# Swing-arm sprue picker for small injection moulding machines

## Who needs it
Trade moulders with horizontal machines of 50 to 160 t. Today an operator reaches in for the sprue and runner, or they fall among the parts. The buyers have machine setters but no automation staff, so every setting must be possible with hand tools.

## What it does
- Stands on the fixed platen, reaches down into the open mould and grips a sprue or runner that the ejector has freed.
- Draws it clear along the machine, lifts it, swings it over the safety gate and drops it.

## Targets
- Vertical stroke 650 mm; payload 2 kg; sprues and runners 6 to 10 mm thick.
- Gripper reaches at least 450 mm below the platen's top; raised, it clears that top by at least 120 mm.
- Draw-off stroke at least 100 mm, its position settable over at least 150 mm for different moulds.
- Gripper settable 20 mm sideways for off-centre sprues.
- Swing-out settable from 60° or less to 80° or more, to either side.
- Runner turned by 90° before release, to suit the granulator's slot.
- Whole unit turns aside by at least 80° for mould changes.
- Picker holds the mould open for 3 s at most, at full stroke.

## Limits
- Height above the platen 1500 mm; mass 35 kg.
- Platen: M10 threads in two lines 140 mm apart, at 0, 50 and 80 mm along each.
- Services: compressed air, 0.5 to 0.8 MPa; single-phase 220 V.
- Indoors, with oil mist and plastic dust.

## Safety
- A raised arm stays up without air or power.
- The stops of picker and moulding machine act on each other without software.

## Volume
- 400 a year.

---

## What the arm has to survive

The hardest moment is the end of the downward stroke. To keep the mould-open time under 3 s I plan on 0.9 m/s vertically and 0.4 m/s along the machine. Stopping from 0.9 m/s in 12 mm takes 0.9² / (2 × 0.012) = 33.8 m/s². A 2 kg runner then pulls on the jaws with 2 × (9.8 + 33.8) = 87 N. I estimate the moving arm at 4.7 kg, so 6.7 kg with its load.

## Air between hard stops

Each powered axis needs only its two end positions, and a setter moves those between jobs. Servo axes would need drives, encoders and a holding brake for positions that nobody asks for. Air cylinders with adjustable stops do the work, regulated to 0.49 MPa, just under the weakest permitted supply.

## One stage or two

A telescopic arm would be shorter, but needs a second guide and a drive between its stages. A rigid arm stands 793 mm above the swing axis when raised, and its jaws hang 396 mm below. With the axis 540 mm above the platen, the jaws clear the top by 144 mm and the machine is 1333 mm high. That fits under 1500 mm, so one stage wins.

The arm is a 30 mm square aluminium extrusion with a 15 mm profile rail, running through two blocks in the carriage. Its hollow carries the wrist and gripper lines.

## Lifting 6.7 kg

A 20 mm cylinder with an 8 mm rod lifts with 0.49 × π/4 × (20² − 8²) = 129 N. Weight takes 66 N; the rest gives 9 m/s². A 16 mm cylinder with a 6 mm rod would lift with 85 N and leave under 3 m/s², so it would spend some 143 mm just reaching speed.

The cylinder has 660 mm of stroke, 5 mm spare at each end, so the shock absorbers stop the arm and the piston meets no cap. At the bottom one takes ½ × 6.7 × 0.9² = 2.7 J plus (154 + 66) × 0.012 = 2.6 J, against a rating of 20 J.

## A crank whose angle can be set

The swing needs different angles to both sides, always returning to the same upright position. With a straight radial slot in the crank, moving the pin would also shift upright. I curve the slot about the cylinder's lower pivot instead, at the retracted length of 294 mm. The pin can then slide without moving the arm. The slot's end gives 50°, a place near its middle 90°, and the other half does the same to the other side.

The 40 mm cylinder pushes with 616 N. Set for 90°, its lever is 38 mm when the arm is upright and 79 mm when level: 24 and 49 N m. The raised arm with its load asks less than 6.7 × 9.81 × 0.396 = 26 N m when level, even if all its mass hung at the jaws.

The hollow shaft has 40 mm journals in two sealed 6008 bearings, 123 mm apart between centres. Both hubs are keyed.

## The frame and its draw-off stroke

Two 20 mm hardened rods, 156 mm apart, are both beam and guide. At the farthest setting 11.1 kg hangs 371 mm from the root plate. Taken as plain cantilevers, the rods sag 0.6 mm, and their slope moves the lowered jaws about 2.4 mm. With 16 mm rods that would be nearly 6 mm.

The carriage runs on four ball bushings. A 20 × 150 mm cylinder moves it 120 mm between absorbers. Its bracket clamps anywhere along the rods. It can move 222 mm, of which the first 43 mm make room for the full stroke; 179 mm remain for setting.

## Wrist and gripper

A 16 mm double-ended piston carries rack teeth and turns an 18-tooth, module 1 pinion: 98 N × 9 mm = 0.9 N m. Stop screws in the end caps set the quarter turn.

Below it a slotted bar lets the gripper slide sideways. It costs 20 mm of height, which the axis height allows for. A 20 mm piston closes two toothed jaws through toggle links. Their faces are parallel on an 8 mm sprue, and they open to almost 24 mm between the lips. I estimate 50 N a jaw on 10 mm. If the teeth bite with an effective friction of 0.9, that holds 2 × 50 × 0.9 = 90 N.

## Keeping the arm up

A spring-applied 8 mm pin stands 1.5 mm under the raised arm's end plate. Air draws it back, and a knob does so by hand. Its valve vents it on a stop or without current. A pressure switch opens at 0.35 MPa, while the arm with its load starts to sink only at 66 N / 264 mm² = 0.25 MPa; the absorber's spring raises that to an estimated 0.29. Closed-centre valves hold swing, draw-off, lift and wrist on trapped air; the gripper's two-coil valve keeps its side.

The pendant's stop button, the moulding machine's stop contact and the pressure switch form one wired chain that feeds the valves and the permits. The button's second pole goes to the moulding machine's own chain.

With one relay in the chain, a welded contact would let the picker move again as soon as a stop is released, without a press on start. So two relays with force-guided contacts must feed valves and permits in series, and start must work only through a break contact of each; the circuit in the model still has one relay. A usual size is 40 × 13 mm, 24 mm high. The control board, drawn without its components, has 86 mm between its upper and lower plugs and 43 mm to the front of the box.

## Castings, extrusions and plate at 400 a year

Foot, column, crank and carriage are A356 sand castings: their hollows and bosses come in one piece, and 400 a year doesn't fill a die. They need draft, cores with open mouths in all but the crank, and 2 mm of stock on machined faces. A column of 4 mm steel plate would weigh two thirds more per area than the 7 mm cast wall, and would still need its bearing housings welded on. Both bearing seats are bored in one pass.

Arm and side members are 6063 extrusions. The frame's end plates, wrist and gripper bodies are milled from 6061. The smaller brackets and the covers are laser-cut sheet, mostly bent. Pins, shaft and swivel ring are turned steel.

Cylinders, valves, rail, bushings, bearings, absorbers, cable chain and 24 V supply are bought.

## Turning aside for a mould change

The column stands on a steel ring that turns on the foot. A lever on an M16 screw clamps it, and a sprung pin finds the two positions 90° apart. The screw's head bears on a needle bearing, so turning the column doesn't drag the clamp shut.

Three M10 bolts hold the foot; three more holes of the pattern stay free. When the arm stops at the bottom in the farthest setting, 6.7 × 44 + 43 = 338 N act 362 mm beyond the foot's front edge. The two rear bolts, 95 mm behind that edge, carry at most 338 × 362 / (2 × 95) = 644 N each.

## Tubes, assembly and service

Valves and the sockets for mains and moulding machine sit on one side of the column, the control box on the other. The swing cylinder's tubes and switch leads run down behind the column. The other moving lines cross to the carriage in one 28 mm conduit. Those for wrist and gripper continue through a closed chain of 55 mm radius into the arm.

The foot, ring and clamp go together first, then column, shaft, swing cylinder and crank. The carriage is completed with its arm on the bench and slid onto the rods, before end plate and side members close the frame. The gripper goes on last of the mechanics, then valves, wiring and covers. Notches in the carriage leave the dials of the two lift absorbers within reach.

## Check against the brief

Three changes called for in this list, and a fourth called for after it, are not yet in the model that follows. The three protect people and the fourth protects the carriage's bushings, so the model's release waits for all four.

- Stroke 650 mm: met, with the stroke stop at the arm's top.
- Reach below the platen's top: met, 506 mm. Clearance when raised: met, 144 mm.
- Draw-off 120 mm, settable over 179 mm: met.
- Sideways setting: met, 26 mm to the shorter side.
- Swing-out 50 to 90° to one side, wrist 90°, turning aside 90°: met. The crank gives the same swing to the other side, but the conduit's run there is to be tested.
- Height 1333 mm: met. Mass: 31 kg as drawn, to be checked again with the lift's clamp and the swing's brake.
- Platen pattern: met, with holes in two lines 140 mm apart, at 0, 50 and 80 mm. Mains: met, 220 V is within the usual 10% of the power supply's 230 V. Air: to be tested at 0.5 MPa, where the regulator has almost no drop to spare while a cylinder fills.
- Mould-open time: to be tested. Full-speed travel and gripping add up to 2.2 s, before acceleration and valve delays.
- 2 kg payload and 6 to 10 mm sprues: missed until the loaded arm goes down more slowly, and the grip is to be tested. 90 N against 87 N is a thin margin, and it rests on teeth that bite. The jaws' lips help where they hook under a runner. A runner that slips out could hit someone outside the gate, so the loaded arm must go down at half speed, through a second throttle that a valve bypasses for the empty arm: 0.45² / (2 × 0.012) = 8.4 m/s², and 2 × (9.8 + 8.4) = 36 N. The mould is free by then, so this costs some 0.7 s of the cycle but no mould-open time. The manifold's six stations are taken, so a place for valve and throttle, their tubes and the valve's control have to be worked out.
- Raised arm without air or power: met, after a drop of 1.5 mm. Holding it lower down, and against swinging: missed. Only trapped air does so, and the arm may creep. A setter's hands may be under it, so the lift cylinder needs a rod clamp and the swing shaft a brake, both applied by springs on a stop and without air or current. Their holding force, room and mass have to be worked out, with 4 kg left to the limit.
- Stops without software: to be tested. The chain is wired with one relay. The second has to be added, the chain with both needs a safety assessment, and the pendant with the stop button is still to be designed.
- Settings with hand tools: met; stops, crank pin and gripper are held by screws and nuts.
- Oil mist and dust: to be tested. The swing bearings are sealed, the swivel's greased face is not.
- 400 a year: the processes suit it.

Two weak spots remain. The carriage's short length leaves the bushings only 42 mm apart. Running loads them with an estimated 310 to 640 N of their 880 N. If the lowered jaws push against the mould, or a sprue sticks, the cylinder's 154 N becomes 154 × 1046 / (2 × 42) = 1.9 kN on each. The stroke must end on its absorbers, and the ejector must free the sprue first. Neither rules out a jam, so before release the draw-off's force must be limited or the bushings set further apart; how far has to be worked out. Also, a fully lowered arm with 2 kg, swung level, asks an estimated 45 of the 49 N m. Near 90° the runner should be dropped with the arm raised.

design.py (build123d, millimetres) builds the pieces and their assembly, and ends with product, the parts list, where each made piece names the folder of its shop programs. Its other words: bodies: what moves as one, the first standing still; joins: how the copies of a body hold; joints: a tree, each at 0 in the pose drawn; stops: copies that meet at the end of a range; loops: pins that close a linkage; couples: gears, screws, belts and cables; followers: pushed along until they touch; springs: their two ends; cables: drawn only; order: each copy with the way it comes from, and how far; show: about six seconds of the product at work; stands: false if it is held, hung or bolted down; mounted: what a wall, door or bench holds; slings: cloth or cord fast to two bodies; edge: stands at a table's edge; part_of: the larger machine; yearly: how many are made in a year; spec: the ratings, loads, sizes and flows of such a product; drives: what moves each axis; tools: tool points with their payload. Part 1 of 5:

FILE: design.py
"""Pneumatic swing-arm sprue picker, 650 mm single-stage arm.

X runs along the frame toward the column. Foot and column are drawn about the swivel axis on the platen,
the frame's pieces about the swing axis, and those of carriage and arm about the arm's centre line at that height.
"""
import math
from functools import cache

from build123d import *


X, Y, Z = Vector(1, 0, 0), Vector(0, 1, 0), Vector(0, 0, 1)
ADD, CUT, COMMON = Mode.ADD, Mode.SUBTRACT, Mode.INTERSECT
BOTH = (-1, 1)


def seats(out, points):
    """The places of screws, nuts or holes: each on its face, with Z along out."""
    return [Plane(origin=p, z_dir=out).location for p in points]


def polar(radius, degrees):
    return radius * math.cos(math.radians(degrees)), radius * math.sin(math.radians(degrees))


# ---- Standards and shop sizes
PITCH = {3: 0.5, 4: 0.7, 5: 0.8, 6: 1, 8: 1.25, 10: 1.5, 12: 1.75, 16: 2}
CLEAR = {3: 3.4, 4: 4.5, 5: 5.5, 6: 6.6, 8: 9, 10: 11}
COUNTERBORE = {4: (8, 4.5), 5: (9.5, 5.5), 10: (18, 10.5)}
G18, G18_PITCH, PORT_STUD = 9.7, 0.907, 6  # ISO 228 G1/8
FINE = 1.5  # pitch of the M14, M20, M22 and M35 threads
DRAFT, STOCK = 1.2, 2  # of the sand castings
PLAY, TIGHT, NIP = 0.05, 0.01, 0.02  # off a running shaft; on a bearing's journal; off its seat
LEAD_IN = 0.5
SLIT = 2
SEAL_GROOVE_W, SEAL_SINK = 2, 2.5  # a groove is so much smaller than its bore: 17 % squeeze on a 1.5 mm cord
SEAL_MOUTH, SEAL_LEAD_ANGLE = 0.7, 30  # a bore's mouth is so much wider, and takes in a ring that stands 0.5 over the bore
SEAL_LEAD = SEAL_MOUTH / 2 / math.tan(math.radians(SEAL_LEAD_ANGLE))
GAUGE_18, GAUGE_16, GAUGE_14, GAUGE_13 = 1.21, 1.52, 1.9, 2.28
PLATE_5, PLATE_6, PLATE_8 = 4.76, 6.35, 7.94

# ---- Axes
SWING_Z, SWING, SWING_MOST = 540, 50, 90
SWIVEL, KICK, LIFT, WRIST_TURN = 90, 120, 650, 90
ARM_X = -244
PLATEN = Pos(0, 0, 14)  # the foot's bolts go this deep into the platen
FRAME = Pos(0, 0, SWING_Z) * Rot(-SWING, 0, 0)
CARRIAGE = FRAME * Pos(ARM_X, 0, 0)

# ---- Foot and swivel
FOOT_FRONT, FOOT_HALF, FOOT_CORNER = -116, 86, 10
FOOT_STEP, FOOT_T, FOOT_LAND, FOOT_LAND_Y = -70, 14, 16, 59
FOOT_HOLES_X, FOOT_HOLES_Y = [FOOT_FRONT + x for x in (15, 65, 95)], 70  # platen pattern: two lines of M10, 140 apart
PEDESTAL_X, PEDESTAL_HALF, PEDESTAL_WALL, PEDESTAL_BLEND = (-58, 56), 54, 8, 8
FLANGE_R, FOOT_FLANGE_Z, FOOT_TOP, RING_TOP, FLANGE_TOP = 80, 107, 118, 130, 143
FOOT_ROOF, CLAMP_BOSS_D, CLAMP_BOSS_Z = 104, 40, 88
WINDOW_HALF, WINDOW_Z = 43, (44, 76)
SPIGOT_D, SPIGOT_H, PILOT_D, PILOT_H = 60, 6, 70, 3
SWIVEL_PIN_R, SWIVEL_PIN_D, SWIVEL_GROOVE, SWIVEL_OVER = 45, 6, 7, 1  # the stops lie a degree past the index holes
RIVET_HOLES = seats(-Y, [(x, -PEDESTAL_HALF, z) for x in (-35, 30) for z in (38, 92)])
FOOT_BOLTS = seats(Z, [(FOOT_HOLES_X[0], FOOT_HOLES_Y, FOOT_T), *((FOOT_HOLES_X[2], s * FOOT_HOLES_Y, FOOT_LAND) for s in BOTH)])
FLANGE_SCREWS = seats(Z, [(i * 17, j * 65, FLANGE_TOP) for i in BOTH for j in BOTH])
FLANGE_LAND_X, FLANGE_LAND_Y = 33, 53
CLAMP_M, CLAMP_HEAD_D, CLAMP_HEAD_H, CLAMP_FLATS, CLAMP_THREAD_Z = 16, 34, 8, 13, 116
THRUST_BORE, THRUST_D, THRUST_H, THRUST_WASHER = 17, 30, 4, 1  # AXK1730 between two AS1730 washers
THRUST_Z = RING_TOP + PILOT_H
LEVER_Z, LEVER_ANGLE, LEVER_REACH, LEVER_W, LEVER_SWING = 56, -26, 140, 22, 54
INDEX_R, INDEX_D, INDEX_LIFT, INDEX_ROOM, INDEX_BOSS_TOP, INDEX_EYE_Z = 66, 8, 8, 20, 155, 159
PULL_RING_R, PULL_RING_WIRE = 11, 1.6

# ---- Column
COLUMN_X, COLUMN_HALF, COLUMN_WALL = (-56, 63), 48, 7
RIM_HALF, RIM_BACK = 52, -44
HEAD_X, HEAD_ROOM_X, HEAD_BOSS_R = (-62, 78), (-36, 50), 42
TRUNK_ROOF = 488
RIB_X, RIB_T, RIB_Y, RIB_Z = 38.5, 7, 66, 172
BEARING_BORE, BEARING_D, BEARING_W, BEARING_RING = 40, 68, 15, 49  # 6008
CIRCLIP_GROOVE_D, CIRCLIP_GROOVE_W, CIRCLIP_T = 71, 2.65, 2.5  # DIN 472
BEARINGS_X = (HEAD_X[0] + 1, HEAD_X[1] - 1 - BEARING_W)
GROOVES_X = (BEARINGS_X[0] + BEARING_W, BEARINGS_X[1] - CIRCLIP_GROOVE_W)
CORE_D = 60
BEARING_SCREW_L = 16
BEARING_SCREW = Pos(BEARINGS_X[1] + BEARING_W / 2, 0, SWING_Z) * Rot(50, 0, 0) * Pos(0, 0, BEARING_D / 2 + BEARING_SCREW_L)

# ---- Swing drive
SHAFT_NOSE_D, SHAFT_SEAT_D, SHAFT_M, SHAFT_BORE, SHAFT_END = 50, 38, 35, 25, 146
PIPE_D, PIPE_BORE = 48.3, 40.9  # 1 1/2 inch pipe
HUB_X, HUB_R = (84, 133), 30
BAND_FRONT, BAND_HALF, SPOKE_T, SPOKE_BLEND, SLOT_W = 119, 21, 13, 17, 12.2
CRANK_MID = (BAND_FRONT + HUB_X[1]) / 2
ROOT_KEY, CRANK_KEY = (14, 9, 28, 5.5), (10, 8, 32, 5)  # DIN 6885: width, height, length, depth in the shaft
SWING_CYLINDER_X, PIVOT_Z, PIVOT_FACE, PIVOT_D, PIVOT_THREAD, EYE_W = 95, 160, 79, 12, 14, 20
SWING_SHUT, SWING_STROKE = 294, 125  # pin to pin; the slot is an arc of this radius about the pivot
PIVOT_DROP = SWING_Z - PIVOT_Z
ROD_END_W, ROD_END_REACH = 16, 50  # PHS12
CRANK_PIN_M, CRANK_PIN_THREAD, CRANK_PIN_COLLAR, CRANK_PIN_FLATS, CRANK_PIN_FLANGE = 12, (-34, -10), 26, 22, 3
CRANK_PIN_SHOULDER = BAND_FRONT - SWING_CYLINDER_X - ROD_END_W / 2


def crank_pin(slot_angle, swing):
    """Y and Z of the crank pin from the cylinder's pivot, for a place in the slot and a swing."""
    along, across = polar(SWING_SHUT, slot_angle)
    p = Vector(0, -across, along - PIVOT_DROP).rotate(Axis.X, -swing)
    return p.Y, p.Z + PIVOT_DROP


def slot_angle_for(swing):
    """The place in the slot at which the cylinder's whole stroke gives that swing."""
    low, high = 1, 30
    for _ in range(40):
        middle = (low + high) / 2
        low, high = (middle, high) if math.hypot(*crank_pin(middle, swing)) < SWING_SHUT + SWING_STROKE else (low, middle)
    return middle


SLOT_ANGLE = slot_angle_for(SWING)
PIN_Y, PIN_Z = crank_pin(SLOT_ANGLE, SWING)
CRANK_PIN = Pos(0, PIN_Y, PIVOT_Z + PIN_Z)
SWING_LEAN = Pos(SWING_CYLINDER_X, 0, PIVOT_Z) * Rot(math.degrees(math.atan2(-PIN_Y, PIN_Z)), 0, 0)

# Round cylinders: bore, outside, rod, stroke, body, nose diameter and length, the rod's reach when in, its thread
SWING_CYLINDER = dict(bore=40, outside=46, rod=16, stroke=SWING_STROKE, body=201, nose_d=30, nose=16, reach=46, m=12, thread=28)
KICK_CYLINDER = dict(bore=20, outside=25, rod=8, stroke=150, body=236, nose_d=22, nose=20, reach=44, m=8, thread=20)
LIFT_SPARE = 5  # of the cylinder's stroke at each end, so that the absorbers stop the arm and the piston meets no cap
LIFT_CYLINDER = dict(bore=20, outside=25, rod=8, stroke=LIFT + 2 * LIFT_SPARE, body=722, nose_d=22, nose=20, reach=75, m=8, thread=30)
PISTON_L, PORT_INSET, EYE_REACH, NOSE_PLAY, SHOULDER_EDGE = 20, 10, 15, 0.1, 0.3
SWING_BARREL = SWING_LEAN * Pos(0, 0, EYE_REACH + SWING_CYLINDER["body"])
PIVOT_RIB_GAP = 2.5  # between the column's cast rib and the swing cylinder's rear cap

# ---- Frame
ROOT_X, END_X = (-107, -71), (-600, -578)
ROD_Y, ROD_D, ROD_SEATS = 78, 20, (5, 16)
ROD_X = (END_X[1] - ROD_SEATS[0], ROOT_X[0] + ROD_SEATS[1])
FRAME_HALF, FRAME_H, BEVEL_Z, BEVEL = 124, 26, 11.5, 30
BEVEL_Y = FRAME_HALF - (FRAME_H - BEVEL_Z) * math.tan(math.radians(BEVEL))
MEMBER_WALL, MEMBER_EDGE, MEMBER_GAP = 2, 97, 0.3
MEMBER_SCREWS_X = (sum(END_X) / 2, ROOT_X[0] + 9, ROOT_X[1] - 9)
NOTCH_HALF, NOTCH_Z, BOW_Z = 45, -21, -41
ROOT_TOP, ROOT_LUG_HALF, ROOT_LUG_Z = 44, 30, -66
ROOT_CLAMP_SCREW = seats(-Y, [(sum(ROOT_X) / 2, -19, -50)])
END_SCREWS = seats(-X, [(END_X[0] + COUNTERBORE[10][1], s * ROD_Y, 0) for s in BOTH])
ROOT_SCREWS = seats(X, [(ROOT_X[1] - COUNTERBORE[10][1], s * ROD_Y, 0) for s in BOTH])


def member_screws(stations, sides=BOTH):
    out_y, out_z = polar(1, BEVEL)
    y, z = (FRAME_HALF + BEVEL_Y) / 2 + MEMBER_WALL * out_y, (FRAME_H + BEVEL_Z) / 2 + MEMBER_WALL * out_z
    return [seat for i in sides for j in BOTH for seat in seats((0, i * out_y, j * out_z), [(x, i * y, j * z) for x in stations])]


# ---- Kick
ABSORBER_M, ABSORBER_STROKE, ABSORBER_BUTTON, ABSORBER_BODY, ABSORBER_DIAL, ABSORBER_NUT = 14, 12, 10, 71, 9, 7
KICK_ENDS = (-ABSORBER_STROKE, KICK - ABSORBER_STROKE)
BRACKET_X, BRACKET_HALF, BRACKET_H, FRONT_ABSORBER_Y = (-356, -346), 102, 19, -30
BRACKET_SCREWS = seats(-Z, [(sum(BRACKET_X) / 2, s * 94, -BRACKET_H) for s in BOTH])
KICK_BARREL = Plane((BRACKET_X[0], 0, 0), x_dir=Z, z_dir=X).location
KICK_ROD_OUT, KICK_TIES = 23, (66, 170)
STOP_X, STOP_R, STOP_EAR_Y, STOP_EAR_H = (-190, -172), 17, -48, 10
STOP_SCREW = seats(Z, [(sum(STOP_X) / 2, -56, STOP_EAR_H)])
REAR_ABSORBER = (-72, -34)
STOP_BACK, BRACKET_FORWARD = ROOT_X[0] - STOP_X[1], BRACKET_X[0] - END_X[1]

# ---- Carriage
CARRIAGE_X, CHANNEL_HALF, CHANNEL_WALL_Y, CHANNEL_Z, DECK_H = (-55, 29), 20, 29, 85, 12
BOSS_R, BUSHING_D, BUSHING_L = 21.5, 32, 42  # LM20UU
KICK_BOSS_D, KICK_BOSS_X = 25, -61
DECK_BLEND = 8
LIFT_AT, SLEEVE_HALF, SLEEVE_BORE, SLEEVE_FLOOR = (-16, 43), 20, 25.5, -55
LAND_Z, LAND_FRONT = -67, -40  # the channel's walls end here, so that a spanner turns the nuts of lift cylinder and absorber
PORT_WINDOW, EXTENSION_L = 18, 14  # the lower port is brought out of the sleeve
LIFT_BARREL = Plane((*LIFT_AT, SLEEVE_FLOOR), x_dir=-X, z_dir=-Z).location
LIFT_TIES = (361, 489, 616)
ABSORBERS_AT, DOWN_STOP_Z = (-19, -39), 130  # the striker stops here, with the absorber pushed home
DIAL_NOTCH_X, DIAL_NOTCH_Y, DIAL_NOTCH_R, DIAL_NOTCHES_Z = -10, (-58.5, -30), 7, ((-38, -20), (33, 58))  # fingers reach the absorbers' dials here
LUG_X, LUG_R = (-19, -5), 12
ABSORBER_SEATS = [(Pos(LUG_X[1], *REAR_ABSORBER) * Rot(0, 90, 0), LUG_X[1] - LUG_X[0]),
                  (Pos(*ABSORBERS_AT, LAND_Z) * Rot(180, 0, 0), DIAL_NOTCHES_Z[0][0] - LAND_Z), (Pos(*ABSORBERS_AT, CHANNEL_Z), CHANNEL_Z - DIAL_NOTCHES_Z[1][1])]
POST_Z, LOCK_FACE, LOCK_PAD_Z = 120, -50, (-46, -24)
BUSHING_SCREWS = [seat for x, out in zip(CARRIAGE_X, (-X, X)) for seat in seats(out, [(x, s * (ROD_Y - 20.5), 0) for s in BOTH])]
CONDUIT_AT, CONDUIT_D, CONDUIT_M = (-31, 84), 28, 25
CONDUIT_SCREWS = seats(Z, [(-49, y, CHANNEL_Z + PLATE_5) for y in (4, 20)])

# ---- Arm
PROFILE_HALF, PROFILE_Z = 15, (-116, 780)
PROFILE_ROOM_X, PROFILE_ROOM_Y, PROFILE_ROOM_HALF, PROFILE_TAPS = (-8, 10.5), 13, 6, (10, 10.5)
RAIL_W, RAIL_H, RAIL_Z, RAIL_PITCH, RAIL_SEAT = 15, 15, (-112, 779), 60, 5.3  # HGR15
RAIL_TOP = -PROFILE_HALF - RAIL_H
RAIL_GROOVE_X, RAIL_GROOVE = (RAIL_TOP + 5.5, RAIL_TOP + 9.5), 1.5
RAIL_SCREWS = seats(-X, [(RAIL_TOP + RAIL_SEAT, 0, z) for z in range(RAIL_Z[0] + 7, RAIL_Z[1], RAIL_PITCH)])
BLOCK_TOP, BLOCK_W, BLOCK_L, BLOCK_HOLES, BLOCKS_Z = -PROFILE_HALF - 28, 34, 61.4, 26, (-52, 52)  # HGH15CA
BLOCK_SCREWS = seats(-X, [(CARRIAGE_X[0] + COUNTERBORE[4][1], i * BLOCK_HOLES / 2, z + j * BLOCK_HOLES / 2) for z in BLOCKS_Z for i in BOTH for j in BOTH])
ARM_PLATE_X, ARM_PLATE_Y, ARM_PLATE_Z = (-27, 22), (-48, 56), (PROFILE_Z[0] - 10, PROFILE_Z[0])
ARM_PLATE_SCREWS = seats(-Z, [(i * PROFILE_TAPS[0], j * PROFILE_TAPS[1], ARM_PLATE_Z[0] + COUNTERBORE[5][1]) for i in BOTH for j in BOTH])
TUBE_HOLE_D, TUBE_HOLES_Z = 16, (-92, 560)
STROKE_STOP_X, STROKE_STOP_HALF, STROKE_STOP_Z, STROKE_STOP_GAP, STROKE_STOP_HEEL = (-44, -21), 20, (629, 668), 0.5, 2.5
STROKE_STOP_SCREWS = seats(-Y, [(-35, -STROKE_STOP_HALF, STROKE_STOP_Z[0] + z) for z in (7, 20)])
STRIKER_SCREWS = seats(Z, [(x, -14, STROKE_STOP_Z[1] + PLATE_8) for x in (-38, -27)])
DIVE, STROKE_STOP_UP = STROKE_STOP_Z[1] - DOWN_STOP_Z, PROFILE_Z[1] - STROKE_STOP_Z[1]  # the stroke as set, and what is left to the arm's end
END_STOP_X, END_STOP_Y = (-27, 17), (3, STROKE_STOP_HALF)
END_STOP_SCREWS = seats(Z, [(s * PROFILE_TAPS[0], PROFILE_TAPS[1], PROFILE_Z[1] + PLATE_5) for s in BOTH])

# ---- Cable chain
CHAIN_X, CHAIN_W, CHAIN_T, CHAIN_R, CHAIN_PITCH, CHAIN_WALL = 37, 37, 22, 55, 25, 1.5
CHAIN_FIXED_Z, CHAIN_LOOP_Z, CHAIN_MOVING_Z = 193, 668, 598
CHAIN_Y = -2 * CHAIN_R
TROUGH_HALF, TROUGH_TOP, TROUGH_DEPTH, TROUGH_HOLE_Y, TROUGH_HOLE_D = 22, 305, 24, -104, 18
TROUGH_SCREWS = seats(Z, [(x, -29, POST_Z + GAUGE_13) for x in (8, 21)])
CHAIN_ENDS, CHAIN_TAPS = [Pos(CHAIN_X, CHAIN_Y, CHAIN_FIXED_Z), Pos(CHAIN_X, 0, CHAIN_MOVING_Z)], seats(-Y, [(x, -CHAIN_T / 2, 10) for x in (-9, 9, 0)])
CHAIN_FIXED_SCREWS = [CHAIN_ENDS[0] * at * Pos(0, 0, GAUGE_13) for at in CHAIN_TAPS]
CHAIN_MOVING_SCREWS = [CHAIN_ENDS[1] * at * Pos(0, 0, GAUGE_16) for at in CHAIN_TAPS[:2]]
CHAIN_END_L = 20
ANCHOR_Z, ANCHOR_KNEE_Z, ANCHOR_BACK = (505, 625), 565, 56
ANCHOR_SCREWS = seats(X, [(PROFILE_HALF + GAUGE_16, 0, z) for z in (525, 586)])

# ---- Drop lock
LOCK_X, LOCK_GAP, LOCK_HALF, LOCK_L, LOCK_ROD, LOCK_STROKE, LOCK_TAIL = 13, 1.5, 16, 66, 8, 12, 6
LOCK_Z = ARM_PLATE_Z[0] - LOCK_GAP - LOCK_ROD / 2
LOCK = Plane((LOCK_X, LOCK_FACE - PLATE_5, LOCK_Z), x_dir=X, z_dir=-Y).location
LOCK_BRACKET_SCREWS = seats(-Y, [(LOCK_X + s * 8, LOCK_FACE - PLATE_5, -36) for s in BOTH])
LOCK_SCREWS = seats(Z, [(i * 11, j * 11, LOCK_L - 10.6) for i in BOTH for j in BOTH])
LOCK_PORT = Plane((-LOCK_HALF, 0, 12), x_dir=Y, z_dir=-X).location
KNOB_D, KNOB_L = 26, 17

# ---- Wrist
WRIST_X, WRIST_HALF, WRIST_Z, WRIST_BEVEL = (-28, 21), 34, (-190, ARM_PLATE_Z[0]), 18
WRIST_GROOVES, WRIST_GROOVE_W, WRIST_POCKET, WRIST_POCKET_Z = [WRIST_Z[0] + 5 + 5.5 * k for k in range(6)], 3, 12, (WRIST_Z[1] - 24, WRIST_Z[1] - 4)
MODULE, TEETH, BACKLASH = 1, 18, 0.08
RACK_PITCH_LINE, RACK_D, RACK_L, RACK_FLAT, RACK_Z = 5, 16, 52, 19.5, -175
RACK_X, RACK_TRAVEL = -MODULE * TEETH / 2 - RACK_PITCH_LINE, math.pi * MODULE * TEETH * WRIST_TURN / 360
RACK_SEAL_AT, CAP_SEAL_D, CAP_SEAL_DEPTH = 22, 19.4, 1.15
PINION_D, PINION_BEARING_D, PINION_BEARING_W, PINION_BEARINGS_Z = 12, 21, 5, (WRIST_Z[0], -165)  # 6801
PINION_FLAT = 5
ANVIL_HOLE_D = 14  # under the arm plate: an anvil backs the upper bearing's inner ring while the pinion is pressed in
WRIST_CAP, WRIST_CAP_T, WRIST_CAP_HOLES, WRIST_CAP_PORTS = 28, 6, 10.5, 5
WRIST_CAPS = [Plane((RACK_X, s * WRIST_HALF, RACK_Z), x_dir=X, z_dir=s * Y).location for s in BOTH]
CAP_SCREWS = seats(Z, [(i * WRIST_CAP_HOLES, j * WRIST_CAP_HOLES, WRIST_CAP_T) for i in BOTH for j in BOTH])
CAP_STOP, CAP_PORT = seats(Z, [(s * WRIST_CAP_PORTS, 0, WRIST_CAP_T) for s in BOTH])
WRIST_SCREWS = seats(Z, [(0, s * 25, ARM_PLATE_Z[1]) for s in BOTH])
RETAINER_SCREWS = seats(-Z, [(4, s * 16, WRIST_Z[0] - GAUGE_14) for s in BOTH])

# ---- Tool bar
TOOL_CLAMP_X, TOOL_CLAMP_HALF, TOOL_CLAMP_Z, TOOL_EAR_HALF, TOOL_EAR_T = (-15, 12), 18, (-216, -195), 30, 5
TOOL_CAP_Z = (-209, TOOL_CLAMP_Z[1])
TOOL_CAP_SCREWS = seats(-X, [(TOOL_CLAMP_X[0] + COUNTERBORE[4][1], s * 11, sum(TOOL_CAP_Z) / 2) for s in BOTH])
BAR, BAR_L, BAR_X, BAR_SLOT, BAR_LIP = 20, 96, -6, 6.2, 1.8  # 20 x 20 profile, slot 6
BAR_Z = TOOL_CLAMP_Z[0] - BAR / 2
BAR_SCREWS = seats(Z, [(BAR_X, s * 24, TOOL_CLAMP_Z[0] + TOOL_EAR_T) for s in BOTH])
HOLDER_SCREWS = seats(-X, [(BAR_X - BAR / 2 - PLATE_5, y, BAR_Z) for y in (-9, 17)])

# ---- Gripper, about the middle of its top face
GRIPPER = Pos(0, 0, -250)
GRIPPER_HALF, GRIPPER_SIDE, GRIPPER_NECK_Z, GRIPPER_END_Z, HEAD_HALF = 12, 14, -56, -68, 15.5
CHEEK = GRIPPER_HALF - GAUGE_14
COLLAR_Z, COLLAR_OVER = GRIPPER_NECK_Z + 3, 1
GRIPPER_GROOVE_Y, GRIPPER_GROOVE_W, GRIPPER_GROOVE_DEPTH = 6.5, 2, 1.2
GRIP_BORE, GRIP_FLOOR, GRIP_ROD, GRIP_PISTON_Z, PLUG_L = 20, -52, 8, (-26, -17), 9
PLUG_BORE, PLUG_BORE_Z = GRIP_BORE + SEAL_MOUTH, -16  # wider to below the port, so that the piston's ring passes it untouched
PLUG_RIM = (PLUG_BORE + SEAL_MOUTH, 2)
MAGNET_D, MAGNET_T = 18, 3
MAGNET_Z = GRIP_PISTON_Z[0] - MAGNET_T
TONGUE, TONGUE_Z, TOGGLE_PIN, JAW_PIN = 4, (-81, -70), 3, 4
JAW_Y, JAW_Z, JAW_W, JAW_L, JAW_LEVER, JAW_OPEN, LINK_L, LINK_W = 7, -105, 20, 41, (5.5, 17.5), 13, 14, 7
JAW_FACE, JAW_LIP, JAW_LIP_L, JAW_RIB_HALF, JAW_PIN_L = -3, -4.5, 2, 4, 28  # the faces are parallel on an 8 mm sprue
JAW_SHUT = math.degrees(math.atan2(-JAW_LIP, JAW_L) - math.asin(JAW_Y / math.hypot(JAW_LIP, JAW_L)))  # lip on lip
JAW_TEETH_Z, JAW_TEETH_X, JAW_TEETH_DEPTHS = [5 + 2 * k - JAW_L for k in range(9)], [4 * k for k in range(-2, 3)], (0.9, 0.8)
GRIPPER_SCREWS = seats(Z, [(i * 7, j * 11, PLATE_5) for i in BOTH for j in BOTH])
CHEEK_HOLES_Y, CHEEK_HOLES_Z = 10.5, -62.5
CHEEK_SCREWS = [seat for s in BOTH for seat in seats(s * X, [(s * GRIPPER_HALF, j * CHEEK_HOLES_Y, CHEEK_HOLES_Z) for j in BOTH])]
GRIP_PORT = Plane((0, GRIPPER_SIDE, -13), x_dir=X, z_dir=Y).location
# The switch is set in its slot to come on in the last millimetre of the stroke, which the piston reaches only with no runner in the jaws.
GRIP_SWITCH = Plane((0, GRIPPER_SIDE, -43), x_dir=X, z_dir=Y).location
GRIP_SWITCH_SCREW = GRIP_SWITCH * Pos(9, 0, 2)


def toggle(opening):
    """The jaw's lever pin (Y, Z) and the height of the piston's pin, with the jaw so many degrees open."""
    lever = Vector(0, *JAW_LEVER).rotate(Axis.X, opening) + Vector(0, JAW_Y, JAW_Z)
    return lever.Y, lever.Z, lever.Z + math.sqrt(LINK_L**2 - lever.Y**2)


LEVER_PIN_Y, LEVER_PIN_Z, TOGGLE_Z = toggle(JAW_OPEN)
GRIP_STROKE = TOGGLE_Z - toggle(JAW_SHUT)[2]
LINK_SWING = math.degrees(math.asin(toggle(JAW_SHUT)[0] / LINK_L) - math.asin(LEVER_PIN_Y / LINK_L))

# ---- Electrical box, on the near side of the column
BOX_X, BOX_Z, BOX_FACE, BOX_CORNER, TAB = (-41, 59), (211, 489), -102, 5, 16
TAB_SCREWS_X = (BOX_X[0] + 14, BOX_X[1] - 14)
BOX_SCREWS = seats(-Y, [(x, -COLUMN_HALF - GAUGE_18, z) for x in TAB_SCREWS_X for z in (BOX_Z[0] - 10, BOX_Z[1] + 10)])


def on_panel(x, z, inside=False):
    return Plane((x, BOX_FACE + GAUGE_18 * inside, z), x_dir=X, z_dir=-Y).location


ROCKER, LAMP, BUZZER, SOCKET = on_panel(-8, 461), on_panel(35, 417), on_panel(-8, 417, True), on_panel(34, 461, True)
ROCKER_HOLE, LAMP_M, SOCKET_HOLE = (22, 28), 16, 12
VENT_W, VENT_PITCH, VENT_ROWS = 4, 8, [[(0, 22)], [(-9, 15), (9, 15)], [(0, 42)], [(-13, 23), (13, 23)]]
BUZZER_HOLES = seats(Z, [(i * 20, j * 20, GAUGE_18) for i in BOTH for j in BOTH])
SOCKET_HOLES = seats(Z, [(s * 12, -s * 15, GAUGE_18) for s in BOTH])
BOARD_W, BOARD_L, BOARD_T, BOARD_INSET, STANDOFF = 86, 140, 1.6, 5, 8
BOARD = Plane((9, -COLUMN_HALF - STANDOFF, 355), x_dir=X, z_dir=-Y).location
BOARD_HOLES = [(i * (BOARD_W / 2 - BOARD_INSET), j * (BOARD_L / 2 - BOARD_INSET)) for i in BOTH for j in BOTH]
STANDOFFS = [BOARD * Pos(*p, -STANDOFF) for p in BOARD_HOLES]
COIL_PLUGS, SWITCH_PLUGS = [(11.5 * (k - 2.5), 59) for k in range(6)], [(10 * k - 5, 48) for k in range(4)]
MACHINE_PLUG, PENDANT_PLUG, PRESSURE_PLUG, BUZZER_PLUG, LAMP_PLUG, SUPPLY_PLUG = (-17, 37), (15, 37), (-15, 48), (-17, 26), (26, 26), (22, -60)
SUPPLY = Plane((9, -COLUMN_HALF, 240), x_dir=X, z_dir=-Y).location
SUPPLY_HOLES = seats(Z, [(s * 40, s * 15, 3) for s in BOTH])
EARTHS = [Plane((40, -COLUMN_HALF, z), x_dir=X, z_dir=-Y).location for z in (273, 264.5)]  # on bare metal; for the mains, and for the box
BOX_EARTH, LUG_T = Plane((BOX_X[1] - GAUGE_18, -88, 292), x_dir=Z, z_dir=-X).location, 0.8
LEAD_HOLE, MAINS_HOLE = seats(-Y, [(22, -COLUMN_HALF, 445), (0, -COLUMN_HALF, 273)])
LEAD_HOLE_D, MAINS_HOLE_D = 22, 14

# ---- Valves, filter and sockets, on the far side of the column
COVER_X, COVER_Z, COVER_FACE = (-41, 65), (340, 525), 128
COVER_SCREWS = seats(Y, [(x, COLUMN_HALF + GAUGE_18, z) for x in TAB_SCREWS_X for z in (COVER_Z[0] - 10, COVER_Z[1] + 10)])
COVER_GLAND, COVER_HOLES, COVER_HOLE_D = (12, 102), ((46, 108), (12, 64)), 20
MANIFOLD = Plane((12, COLUMN_HALF, 425), x_dir=-X, z_dir=Y).location
MANIFOLD_W, MANIFOLD_L, MANIFOLD_T, VALVE_PITCH, VALVE_W, VALVE_H = 99, 60, 20, 16, 15, 27
MANIFOLD_SCREWS = seats(Z, [(i * 28.5, j * 10, MANIFOLD_T - COUNTERBORE[5][1]) for i in BOTH for j in BOTH])
STATIONS = [Pos((k - 2.5) * VALVE_PITCH, 0, MANIFOLD_T) for k in range(6)]  # swing, kick, lift, wrist, grip, drop lock
PRESSURE_PORT = Plane((39, -MANIFOLD_L / 2, MANIFOLD_T / 2), x_dir=Z, z_dir=-Y).location
VALVE_SCREWS = seats(Z, [(s * 4, s * 24, VALVE_H - 3) for s in BOTH])
FILTER = Plane((30, COLUMN_HALF, 245), x_dir=-X, z_dir=Y).location
FILTER_AXIS = 32
FILTER_SCREWS = seats(Z, [(s * 19, 42, 2) for s in BOTH])
HATCH_X, HATCH_HALF, HATCH_Z, HATCH_R, HATCH_LAP = -19, 16, (203, 307), 8, (5, 14)  # a hand hole, shut by the plate that carries the sockets
HATCH_SCREWS = seats(Y, [(HATCH_X + s * 14, COLUMN_HALF + GAUGE_14, z) for s in BOTH for z in (HATCH_Z[0] - 7, HATCH_Z[1] + 7)])
MAINS_SOCKET, MACHINE_SOCKET, FUSE = seats(Y, [(HATCH_X, COLUMN_HALF + GAUGE_14, z) for z in (221, 289, 261)])
HATCH_EARTH = Plane((HATCH_X + 7, COLUMN_HALF, 244), x_dir=X, z_dir=-Y).location
VALVE_HOLE = seats(Y, [(12, COLUMN_HALF, 510)])[0]
PANEL_M, FUSE_M = 20, 12


# ==== Features
PLANES = {"x": lambda at: Plane.YZ.offset(at), "y": lambda at: Plane.XZ.offset(-at), "z": lambda at: Plane.XY.offset(at)}
WAYS = {"x": X, "y": Y, "z": Z}


def outline(corners, plane=Plane.XY):
    """A sketch through corners (u, v), or (u, v, radius) where they are rounded."""
    clockwise = sum(a[0] * b[1] - a[1] * b[0] for a, b in zip(corners, [*corners[1:], corners[0]])) < 0
    with BuildSketch(plane) as sketch:
        Polygon(*[c[:2] for c in corners[::-1 if clockwise else 1]], align=None)
        for u, v, *radius in corners:
            if any(radius):
                fillet(sketch.vertices().sort_by_distance((u, v, 0))[0], radius[0])
    return sketch.sketch


def rectangle(u, v, radius=0):
    return [(u[0], v[0], radius), (u[1], v[0], radius), (u[1], v[1], radius), (u[0], v[1], radius)]


def about(half, middle=0):
    return middle - half, middle + half


def mirrored(half):
    """Corners on one side of u = 0, completed by their mirror image."""
    return [*half, *((-u, *rest) for u, *rest in reversed(half) if u)]


def slab(corners, axis, span, mode=ADD):
    """An outline, drawn on the other two axes, extruded over a span of this one."""
    extrude(outline(corners, PLANES[axis](span[0])), span[1] - span[0], dir=WAYS[axis], mode=mode)


def block(x, y, z, mode=ADD):
    with Locations((sum(x) / 2, sum(y) / 2, sum(z) / 2)):
        Box(abs(x[1] - x[0]), abs(y[1] - y[0]), abs(z[1] - z[0]), mode=mode)


def drafted(corners, axis, span, parting=0, mode=ADD, draft=DRAFT):
    """A cast wall or boss: its outline on the parting, drawn out with draft to both ends of the span."""
    plane = PLANES[axis](parting)
    face, halves = outline(corners, plane).face(), []
    for end in set(span) - {parting}:
        half = Solid.extrude_taper(face, face.normal_at() * abs(end - parting), draft)
        halves.append(half if face.normal_at().dot(WAYS[axis]) * (end - parting) > 0 else half.mirror(plane))
    add(halves[0].fuse(*halves[1:]) if halves[1:] else halves[0], mode=mode)


def turned(rows, at=Location(), mode=ADD):
    """Rows (diameter, height) revolved about Z of a place."""
    plane = Plane(at * Plane.XZ.location)
    revolve(outline([(d / 2, *rest) for d, *rest in rows], plane), Axis(at.position, Plane(at).z_dir), mode=mode)


def peg(places, d, span, mode=ADD):
    """A cylinder on each place, over a span of its Z."""
    with Locations(*[at * Pos(0, 0, sum(span) / 2) for at in places]):
        Cylinder(d / 2, abs(span[1] - span[0]), mode=mode)


def hexagon(flats, span):
    slab([polar(flats / math.sqrt(3), 60 * k) for k in range(6)], "z", span)


def drill(places, d, depth, start=0):
    peg(places, d, (-start - depth, -start), CUT)


def counterbore(places, m, depth, above=None):
    """For cap screws that bear at these places."""
    peg(places, COUNTERBORE[m][0], (0, above or COUNTERBORE[m][1]), CUT)
    drill(places, CLEAR[m], depth)


def tap(places, m, depth, start=0, pitch=None):
    """A blind thread, with its pilot hole three pitches deeper."""
    pitch = pitch or PITCH[m]
    drill(places, m, depth, start)
    drill(places, round(m - pitch, 1), depth + 3 * pitch, start)


def lead_in(places, d, start=0):
    with Locations(*[at * Pos(0, 0, -start - LEAD_IN / 2) for at in places]):
        Cone(d / 2, d / 2 + LEAD_IN, LEAD_IN, mode=CUT)


def seal_lead_in(places, d, start):
    with Locations(*[at * Pos(0, 0, -start - SEAL_LEAD / 2) for at in places]):
        Cone(d / 2, (d + SEAL_MOUTH) / 2, SEAL_LEAD, mode=CUT)


def strip(points, thickness, radius):
    """The corners of bent sheet whose middle runs through these points."""
    points = [Vector(p) for p in points]
    ways = [(b - a).normalized() for a, b in zip(points, points[1:])]
    lefts = [Vector(-w.Y, w.X) for w in ways]
    mitres = [lefts[0], *((a + b) / (1 + a.dot(b)) for a, b in zip(lefts, lefts[1:])), lefts[-1]]
    turns = [0, *(a.cross(b).Z for a, b in zip(ways, ways[1:])), 0]
    side = lambda s: [((q := p + m * (s * thickness / 2)).X, q.Y, turn and radius + thickness * (turn * s < 0)) for p, m, turn in zip(points, mitres, turns)]
    return side(1) + side(-1)[::-1]


HERE = [Location()]
ALONG_X = Rot(0, 90, 0)
SWING_AXIS = Pos(0, 0, SWING_Z) * ALONG_X
SLOPE = math.tan(math.radians(DRAFT))


# ==== Foot and swivel
def pedestal_plan():
    (front, back), lean = PEDESTAL_X, PEDESTAL_HALF * SLOPE
    return [(front, 0), (front + lean, -PEDESTAL_HALF, 10), (back - lean, -PEDESTAL_HALF, 10), (back, 0), (back - lean, PEDESTAL_HALF, 10),
            (front + lean, PEDESTAL_HALF, 10)]


@cache
def foot_shape():
    """The foot as moulded, before coring; it parts at y = 0."""
    rise, across = FOOT_HALF * SLOPE, about(FOOT_HALF + 1)
    with BuildPart() as plate:
        drafted([(FOOT_FRONT - rise, -STOCK - rise), (PEDESTAL_X[1], -STOCK - rise), (PEDESTAL_X[1], FOOT_LAND + STOCK + rise),
                 (FOOT_STEP, FOOT_LAND + STOCK + rise),
                 (FOOT_STEP - 4, FOOT_T + STOCK + rise), (FOOT_FRONT - rise, FOOT_T + STOCK + rise)], "y", across)
        half = [(0, FOOT_FRONT - rise + 0.2), (FOOT_HALF, FOOT_FRONT + 0.2, 12), (FOOT_HALF, FOOT_CORNER, 12), (PEDESTAL_HALF - 10, PEDESTAL_X[1] - 3)]
        slab([(x, y, *r) for y, x, *r in mirrored(half)], "z", about(FOOT_TOP), COMMON)
    with BuildPart() as flange:
        drafted(rectangle(about(FLANGE_R + 5), (FOOT_FLANGE_Z - rise, FOOT_TOP + STOCK + rise)), "y", across)
        peg(HERE, 2 * FLANGE_R, (0, RING_TOP), COMMON)
    with BuildPart() as blend:
        drafted(rectangle(about(FOOT_HALF), (0, FOOT_LAND + STOCK + rise)), "y", across)
        slab(pedestal_plan(), "z", (0, FOOT_TOP))
        root = blend.edges().filter_by_position(Axis.Z, FOOT_LAND, FOOT_LAND + STOCK + rise + 1)
        fillet([edge for edge in root if all(abs(v.X) < FOOT_HALF - 10 and abs(v.Y) < FOOT_HALF - 10 for v in edge.vertices())], PEDESTAL_BLEND)
        block((FOOT_STEP, PEDESTAL_X[0] + 12), about(FOOT_HALF - 10), (FOOT_T, FOOT_TOP / 2), COMMON)
    with BuildPart() as foot:
        slab(pedestal_plan(), "z", (0, FOOT_TOP))
        add([plate.part, flange.part, blend.part])
        slab(mirrored([(FOOT_LAND_Y - 0.5, FOOT_T), (FOOT_LAND_Y - 0.5, FOOT_LAND + 3), (PEDESTAL_HALF - 1, FOOT_LAND + 18)]), "x",
             (PEDESTAL_X[0] + 12, PEDESTAL_X[1] - 18))
    return foot.part


@cache
def foot_room(reach=10):
    """The hollow with the lever's window, which runs out by reach at both mouths."""
    with BuildPart() as room:
        slab(rectangle((PEDESTAL_X[0] + PEDESTAL_WALL, PEDESTAL_X[1] - PEDESTAL_WALL), about(PEDESTAL_HALF - PEDESTAL_WALL), 6), "z", (-reach, FOOT_ROOF))
        fillet(room.edges().group_by(Axis.Z)[-1], 4)
        turned([(0, CLAMP_BOSS_Z), (CLAMP_BOSS_D, CLAMP_BOSS_Z, 3), (CLAMP_BOSS_D + 6, FOOT_ROOF + 1), (0, FOOT_ROOF + 1)], mode=CUT)
        slab(rectangle(about(WINDOW_HALF), WINDOW_Z, 5), "x", (0, PEDESTAL_X[1] + reach))
    return room.part


def make_foot():
    spare = math.degrees((SWIVEL_GROOVE - SWIVEL_PIN_D) / 2 / SWIVEL_PIN_R) - SWIVEL_OVER
    with BuildPart() as foot:
        add(foot_shape())
        add(foot_room(), mode=CUT)
        block(about(200), about(200), (0, FOOT_TOP), COMMON)
        block((-200, FOOT_STEP), about(200), (FOOT_T, FOOT_T + 10), CUT)
        for s in BOTH:
            block(about(100), (s * FOOT_LAND_Y, s * 100), (FOOT_LAND, FOOT_LAND + 10), CUT)
        drill(seats(-Z, [(x, s * FOOT_HOLES_Y, 0) for x in FOOT_HOLES_X for s in BOTH]), CLEAR[10], FOOT_LAND)
        top = [Pos(0, 0, FOOT_TOP)]
        drill(top, SPIGOT_D, SPIGOT_H)
        lead_in(top, SPIGOT_D)
        drill(top, CLAMP_M, FOOT_TOP - CLAMP_BOSS_Z)
        drill([Pos(*polar(INDEX_R, a), FOOT_TOP) for a in (180, 180 + SWIVEL)], INDEX_D, FOOT_TOP - FOOT_FLANGE_Z + 3)
        with BuildSketch(Plane.XY.offset(FOOT_TOP)):  # the stop pin's groove
            SlotArc(Edge.make_circle(SWIVEL_PIN_R, start_angle=spare, end_angle=SWIVEL - spare), SWIVEL_GROOVE)
        extrude(amount=-SPIGOT_H, mode=CUT)
        drill(RIVET_HOLES, 2.5, 4)
    return foot.part


def make_swivel_ring():
    spigot, pilot, bore = SPIGOT_D - PLAY, PILOT_D - PLAY, CLAMP_M + 1
    low, high = FOOT_TOP - SPIGOT_H + 0.5, RING_TOP + PILOT_H
    with BuildPart() as ring:
        turned([(bore, low), (spigot - 1, low), (spigot, low + 0.5), (spigot, FOOT_TOP), (2 * FLANGE_R - 1, FOOT_TOP), (2 * FLANGE_R, FOOT_TOP + 0.5),
                (2 * FLANGE_R, RING_TOP - 0.5), (2 * FLANGE_R - 1, RING_TOP), (pilot, RING_TOP), (pilot, high - 0.5), (pilot - 1, high), (bore, high)])
        drill(FLANGE_SCREWS, 10, FLANGE_TOP - FOOT_TOP)
        drill([Pos(-INDEX_R, 0, RING_TOP)], INDEX_D, RING_TOP - FOOT_TOP)
        drill([Pos(SWIVEL_PIN_R, 0, RING_TOP)], SWIVEL_PIN_D - 0.02, RING_TOP - FOOT_TOP)
    return ring.part


def make_clamp_screw():
    """Its head bears on a needle bearing, so that the turning column doesn't drag it shut."""
    seat, pilot = THRUST_Z + THRUST_H, THRUST_BORE - 0.1
    top, root, end = seat + CLAMP_HEAD_H, CLAMP_M - 2.6, LEVER_Z + 0.3
    with BuildPart() as screw:
        turned([(0, end), (CLAMP_M - 2, end), (CLAMP_M, end + 1), (CLAMP_M, CLAMP_THREAD_Z), (root, CLAMP_THREAD_Z), (root, CLAMP_THREAD_Z + 5),
                (CLAMP_M, CLAMP_THREAD_Z + 5), (CLAMP_M, THRUST_Z - 0.5), (pilot, THRUST_Z),
                (pilot, seat), (CLAMP_HEAD_D, seat), (CLAMP_HEAD_D, top - 1), (CLAMP_HEAD_D - 2, top), (0, top)])
        with BuildSketch(Plane.XY.offset(LEVER_Z)):
            Circle(CLAMP_M)
            RegularPolygon((CLAMP_FLATS - 0.1) / 2, 6, major_radius=False, mode=CUT)
        extrude(amount=PLATE_6, mode=CUT)
        tap(seats(-Z, [(0, 0, end)]), 6, 13)
    return screw.part


def make_clamp_lever():
    """Its twelve-point hole goes on the screw's hexagon every 30 degrees, so that the clamp is tight within the foot's window."""
    with BuildPart() as lever:
        with BuildSketch():
            Circle(LEVER_W / 2 + 5)
            with Locations((LEVER_REACH / 2, 0)):
                SlotCenterToCenter(LEVER_REACH, LEVER_W)
            with Locations((LEVER_REACH - 4, 0)):
                SlotOverall(16, 11, mode=CUT)
        extrude(amount=PLATE_6)
        with BuildSketch():
            for turn in (0, 30):
                RegularPolygon((CLAMP_FLATS + 0.2) / 2, 6, major_radius=False, rotation=turn)
        extrude(amount=PLATE_6, mode=CUT)
    return lever.part


def make_index_pin():
    """Z is 0 on the swivel ring; the collar carries the spring, the shoulder above it ends the lift."""
    tip, nose = FOOT_TOP - RING_TOP - INDEX_LIFT + 1, INDEX_D - PLAY
    shoulder, eye = INDEX_ROOM - INDEX_LIFT, INDEX_EYE_Z - RING_TOP
    with BuildPart() as pin:
        turned([(0, tip), (nose - 2, tip), (nose, tip + 1.5), (nose, 0), (10.5, 0), (10.5, 2), (7.5, 2), (7.5, shoulder), (5, shoulder), (5, eye + 3),
                (4, eye + 3.5), (0, eye + 3.5)])
        peg([Pos(0, 0, eye) * ALONG_X], 2.5, about(3), CUT)
    return pin.part


def make_index_spring():
    return make_sleeve(10, 8, INDEX_ROOM - 2)


def make_sleeve(outside, bore, length):
    with BuildPart() as sleeve:
        turned([(bore, 0), (outside, 0), (outside, length), (bore, length)])
    return sleeve.part


# ==== Column and swing drive
def trunk_half():
    """Half the column's section: the front rim with its round edge, the flank and the rear corner."""
    (front, back), lean = COLUMN_X, RIM_HALF * SLOPE
    return [(front, 0), (front + lean, RIM_HALF, 7), (RIM_BACK - 2, RIM_HALF, 2), (RIM_BACK + 2, COLUMN_HALF, 2), (back - lean, COLUMN_HALF, 7), (back, 0)]


@cache
def column_shape():
    """The column as moulded, before coring; it parts at y = 0."""
    rise, half = FLANGE_R * SLOPE, trunk_half()
    front, back = HEAD_X[0] - STOCK, HEAD_X[1] + STOCK
    with BuildPart() as flange:
        drafted(rectangle(about(FLANGE_R + 5), (RING_TOP - STOCK - rise, FLANGE_TOP + 1.5 + rise)), "y", about(FLANGE_R + 1))
        peg(HERE, 2 * FLANGE_R, (0, SWING_Z), COMMON)
    with BuildPart() as ribs:
        for s in BOTH:
            drafted(rectangle(about(RIB_T / 2 + 1, s * RIB_X), (RING_TOP, RIB_Z + 5)), "y", about(RIB_Y + 2))
        slab(mirrored([(RIB_Y, FLANGE_TOP - 2), (RIB_Y, FLANGE_TOP + 3), (COLUMN_HALF - 1, RIB_Z)]), "x", about(FLANGE_R), COMMON)
    with BuildPart() as column:
        slab([*half, *((x, -y, r) for x, y, r in half[-2:0:-1])], "z", (RING_TOP + 2, SWING_Z))
        revolve(outline(half, Plane.XY.offset(SWING_Z)), Axis((0, 0, SWING_Z), X), 180)
        turned([(0, front - 2), (2 * HEAD_BOSS_R - 2, front, 2), (2 * HEAD_BOSS_R + 3, COLUMN_X[0] + 3), (0, COLUMN_X[0] + 3)], SWING_AXIS)
        turned([(0, back + 2), (2 * HEAD_BOSS_R, back, 3), (2 * COLUMN_HALF - 3, COLUMN_X[1] - 6), (0, COLUMN_X[1] - 6)], SWING_AXIS)
        add([flange.part, ribs.part])
        slab([(COLUMN_X[0] + 3, -11), (-INDEX_R - 10, -10, 9), (-INDEX_R - 10, 10, 9), (COLUMN_X[0] + 3, 11)], "z", (FLANGE_TOP, INDEX_BOSS_TOP))
        slab(mirrored([(13, FLANGE_TOP), (13, PIVOT_Z + EYE_REACH - PIVOT_RIB_GAP, 12)]), "x", (COLUMN_X[1] - 3, FLANGE_R - 2))
        peg([Pos(0, 0, PIVOT_Z) * ALONG_X], 24, (COLUMN_X[1], PIVOT_FACE + STOCK))
    return column.part


@cache
def column_room(reach=10):
    """The hollow, with the three cored mouths running out by reach."""
    inner = COLUMN_HALF - COLUMN_WALL
    with BuildPart() as room:
        slab(rectangle((COLUMN_X[0] + COLUMN_WALL + 1, COLUMN_X[1] - COLUMN_WALL - 1), about(inner), 5), "z", (FLANGE_TOP, TRUNK_ROOF))
        fillet(room.edges().group_by(Axis.Z)[0], 3)
        slab(mirrored([(inner, TRUNK_ROOF - 10), (inner, SWING_Z + inner, inner - 1)]), "x", HEAD_ROOM_X)
        peg([SWING_AXIS], CORE_D, (HEAD_X[0] - reach, HEAD_X[1] + reach))
        peg(HERE, CORE_D, (RING_TOP - reach, FLANGE_TOP + 1))
    return room.part


def make_column():
    floor, wall = seats(-Z, [(0, 0, RING_TOP)]), COLUMN_WALL + 1
    mouths = [*seats(-X, [(HEAD_X[0], 0, SWING_Z)]), *seats(X, [(HEAD_X[1], 0, SWING_Z)])]
    pivot, index = seats(X, [(PIVOT_FACE, 0, PIVOT_Z)]), seats(-Z, [(-INDEX_R, 0, RING_TOP)])
    with BuildPart() as column:
        add(column_shape())
        add(column_room(), mode=CUT)
        block(about(100), about(100), (FOOT_TOP, RING_TOP), CUT)
        peg(mouths, 2 * COLUMN_HALF, (0, 10), CUT)
        peg(pivot, 26, (0, 10), CUT)
        peg([SWING_AXIS], BEARING_D - NIP, HEAD_X, CUT)
        lead_in(mouths, BEARING_D - NIP)
        for x in GROOVES_X:
            peg([SWING_AXIS], CIRCLIP_GROOVE_D, (x, x + CIRCLIP_GROOVE_W), CUT)
        drill(floor, PILOT_D, PILOT_H + 1)
        lead_in(floor, PILOT_D)
        for s in BOTH:
            slab(rectangle(about(FLANGE_LAND_X), (FLANGE_TOP, FLANGE_TOP + 14), 5), "y", sorted((s * FLANGE_LAND_Y, s * 90)), CUT)
        drill(FLANGE_SCREWS, CLEAR[10], FLANGE_TOP - RING_TOP)
        drill(index, 11, INDEX_ROOM)
        drill(index, 5.2, INDEX_BOSS_TOP - RING_TOP)
        tap(pivot, 10, PIVOT_THREAD + 2.5)
        drill([*BOX_SCREWS, *COVER_SCREWS], 4, wall, GAUGE_18)
        drill(EARTHS, 4, wall)
        drill(STANDOFFS, 3, wall)
        drill([SUPPLY * at for at in SUPPLY_HOLES], 3, wall, 3)
        drill([MANIFOLD * at for at in MANIFOLD_SCREWS], 5, wall, MANIFOLD_T - COUNTERBORE[5][1])
        drill([FILTER * at for at in FILTER_SCREWS], 5, wall, 2)
        drill([LEAD_HOLE, VALVE_HOLE], LEAD_HOLE_D, wall)
        drill([MAINS_HOLE], MAINS_HOLE_D, wall)
        slab(rectangle(about(HATCH_HALF, HATCH_X), HATCH_Z, HATCH_R), "y", (COLUMN_HALF - wall, COLUMN_HALF), CUT)
        drill(HATCH_SCREWS, 4, wall, GAUGE_14)
        drill([BEARING_SCREW], 6, BEARING_SCREW_L + 1)
    return column.part


def key_outline(key, x):
    return rectangle(about(key[2] / 2, x), about(key[0] / 2), key[0] / 2 - 0.05)


KEYS = [(ROOT_KEY, sum(ROOT_X) / 2, SHAFT_NOSE_D), (CRANK_KEY, sum(HUB_X) / 2, SHAFT_SEAT_D)]


def make_swing_shaft(to_grind=0):
    nose, journal, seat = SHAFT_NOSE_D - 0.02, BEARING_BORE + TIGHT + to_grind, SHAFT_SEAT_D - 0.08
    front, back, neck = BEARINGS_X[0], BEARINGS_X[1] + BEARING_W, HUB_X[1] - 4
    with BuildPart() as shaft:
        turned([(SHAFT_BORE, ROOT_X[0]), (nose - 2, ROOT_X[0]), (nose, ROOT_X[0] + 1), (nose, front - 1), (47, front - 1), (47, front), (journal, front),
                (journal, front + BEARING_W), (BEARING_BORE - 0.5, front + BEARING_W + 2), (BEARING_BORE - 0.5, BEARINGS_X[1] - 2), (journal, BEARINGS_X[1]),
                (journal, HUB_X[0] - 2), (BEARING_BORE - 1, HUB_X[0] - 1), (seat, HUB_X[0] - 1), (seat, neck - 0.5), (seat - 1, neck), (SHAFT_M - 2.2, neck),
                (SHAFT_M - 2.2, neck + 3.15),
                (SHAFT_M, neck + 3.15), (SHAFT_M, SHAFT_END - 1), (SHAFT_M - 2, SHAFT_END), (SHAFT_BORE, SHAFT_END)], ALONG_X)
        for key, x, d in KEYS:
            slab(key_outline(key, x), "z", (d / 2 - key[3], d), CUT)
    return shaft.part

def make_bearing_spacer():
    return make_sleeve(PIPE_D, PIPE_BORE, BEARINGS_X[1] - BEARINGS_X[0] - BEARING_W)


def make_crank_spacer():
    return make_sleeve(PIPE_D, BEARING_BORE + 0.1, HUB_X[0] - BEARINGS_X[1] - BEARING_W)


def make_crank_pin():
    """Z is 0 on the crank's band. A spanner holds the collar by its flats, from the side, while the nut is turned."""
    d, end, journal, tip = CRANK_PIN_M, CRANK_PIN_THREAD[0], CRANK_PIN_M - 0.02, CRANK_PIN_SHOULDER + ROD_END_W - 0.5
    with BuildPart() as pin:
        turned([(0, end), (d - 2, end), (d, end + 1), (d, 0), (CRANK_PIN_COLLAR, 0), (CRANK_PIN_COLLAR, CRANK_PIN_SHOULDER), (journal, CRANK_PIN_SHOULDER),
                (journal, tip - 0.5), (journal - 1, tip), (0, tip)])
        for s in BOTH:
            block(about(CRANK_PIN_COLLAR), (s * CRANK_PIN_FLATS / 2, s * CRANK_PIN_COLLAR), (CRANK_PIN_FLANGE, CRANK_PIN_SHOULDER), CUT)
        tap([Pos(0, 0, tip)], 6, 12)
    return pin.part


def slot_point(angle):
    along, across = polar(SWING_SHUT, angle)
    return -across, along - PIVOT_DROP


@cache
def crank_shape():
    """The crank as cast; it parts in the middle of the slotted band."""
    thick, pivot = (HUB_X[1] - BAND_FRONT) / 2 + STOCK, Axis((0, 0, -PIVOT_DROP), X)
    edge = [(0, CRANK_MID - thick), (BAND_HALF - 1, CRANK_MID - thick, 5), (BAND_HALF, CRANK_MID), (BAND_HALF - 1, CRANK_MID + thick, 5),
            (0, CRANK_MID + thick)]
    spoke = [(28, 2), (28, -21, 25), (58, -69, 45), (100, -83), (95, -98), (44, -87), (14.5, -31.5, 14), (-6, -28), (-6, 2)]
    front, back = about(SPOKE_T / 2, CRANK_MID)
    with BuildPart() as spokes:
        for s in BOTH:
            drafted([(s * y, *rest) for y, *rest in spoke], "x", (front - SPOKE_BLEND, back), CRANK_MID, draft=12)
        turned([(0, front - SPOKE_BLEND), (2 * HUB_R - 2, front - SPOKE_BLEND), (2 * HUB_R - 1, front, SPOKE_BLEND - 1), (300, front), (300, back + 1),
                (0, back + 1)], ALONG_X, COMMON)
    with BuildPart() as crank:
        section = outline([(x, SWING_SHUT - PIVOT_DROP + u, *r) for u, x, *r in mirrored(edge[1:-1])], Plane.XZ)
        revolve(section.rotate(pivot, -SLOT_ANGLE), pivot, 2 * SLOT_ANGLE)
        for s in BOTH:
            end = Plane((0, *slot_point(s * SLOT_ANGLE)), x_dir=Y, z_dir=X).location
            turned([(2 * u - 0.1 * bool(u), *rest) for u, *rest in edge], end)
        add(spokes.part)
        turned([(0, HUB_X[0] - STOCK), (2 * HUB_R - 2, HUB_X[0] - STOCK, 3), (2 * HUB_R + 1, CRANK_MID), (2 * HUB_R, HUB_X[1] + STOCK, 3),
                (0, HUB_X[1] + STOCK)], ALONG_X)
    return crank.part


def keyway_top(key, d):
    return d / 2 + key[1] - key[3] + 0.3


def keyway(key, d, span):
    block(span, about(key[0] / 2), (0, keyway_top(key, d)), CUT)


def make_crank():
    with BuildPart() as crank:
        add(crank_shape())
        block(HUB_X, about(200), about(200), COMMON)
        block((HUB_X[0], BAND_FRONT), about(200), (-200, -HUB_R - SPOKE_BLEND - 5), CUT)
        peg([ALONG_X], SHAFT_SEAT_D, HUB_X, CUT)
        lead_in(seats(-X, [(HUB_X[0], 0, 0)]), SHAFT_SEAT_D)
        keyway(CRANK_KEY, SHAFT_SEAT_D, HUB_X)
        with BuildSketch(Plane.YZ.offset(BAND_FRONT)):
            SlotArc(Edge.make_three_point_arc(*(slot_point(k * SLOT_ANGLE) for k in (-1, 0, 1))), SLOT_W)
        extrude(amount=HUB_X[1] - BAND_FRONT, mode=CUT)
    return crank.part


def make_pivot_pin():
    """Z is 0 on the column's boss."""
    collar, d = SWING_CYLINDER_X - EYE_W / 2 - PIVOT_FACE, PIVOT_D - PLAY
    groove = collar + EYE_W
    with BuildPart() as pin:
        turned([(0, -PIVOT_THREAD), (8, -PIVOT_THREAD), (10, 1 - PIVOT_THREAD), (10, -3.15), (7.8, -3.15), (7.8, 0), (20, 0), (20, collar), (d, collar),
                (d, groove),
                (9, groove), (9, groove + 1.15), (d, groove + 1.15), (d, groove + 3.5), (d - 1, groove + 4), (0, groove + 4)])
        for s in BOTH:
            block(about(10), (s * 8.5, s * 10), (0, collar), CUT)
    return pin.part


# ==== Frame
def frame_end():
    return [(BEVEL_Y, FRAME_H), (FRAME_HALF, BEVEL_Z), (FRAME_HALF, -BEVEL_Z), (BEVEL_Y, -FRAME_H)]


def rod_seats(face, out, depth):
    places = seats(out, [(face, s * ROD_Y, 0) for s in BOTH])
    drill(places, ROD_D, depth)
    lead_in(places, ROD_D)


def make_root_plate():
    half = [(26, ROOT_TOP, 20), (44, FRAME_H, 10), *frame_end(), (44, -FRAME_H, 10), (ROOT_LUG_HALF, -38, 10), (ROOT_LUG_HALF, ROOT_LUG_Z, 5)]
    with BuildPart() as plate:
        slab(mirrored(half), "x", ROOT_X)
        peg([ALONG_X], SHAFT_NOSE_D, ROOT_X, CUT)
        lead_in(seats(X, [(ROOT_X[1], 0, 0)]), SHAFT_NOSE_D)
        keyway(ROOT_KEY, SHAFT_NOSE_D, ROOT_X)
        block(ROOT_X, about(SLIT / 2), (ROOT_LUG_Z, 0), CUT)
        counterbore(ROOT_CLAMP_SCREW, 10, 19, 12)
        drill(ROOT_CLAMP_SCREW, 10, 2 * ROOT_LUG_HALF)
        rod_seats(ROOT_X[0], -X, ROD_SEATS[1])
        counterbore(ROOT_SCREWS, 10, 12)
        tap(member_screws(MEMBER_SCREWS_X[1:]), 5, 10, MEMBER_WALL)
    return plate.part
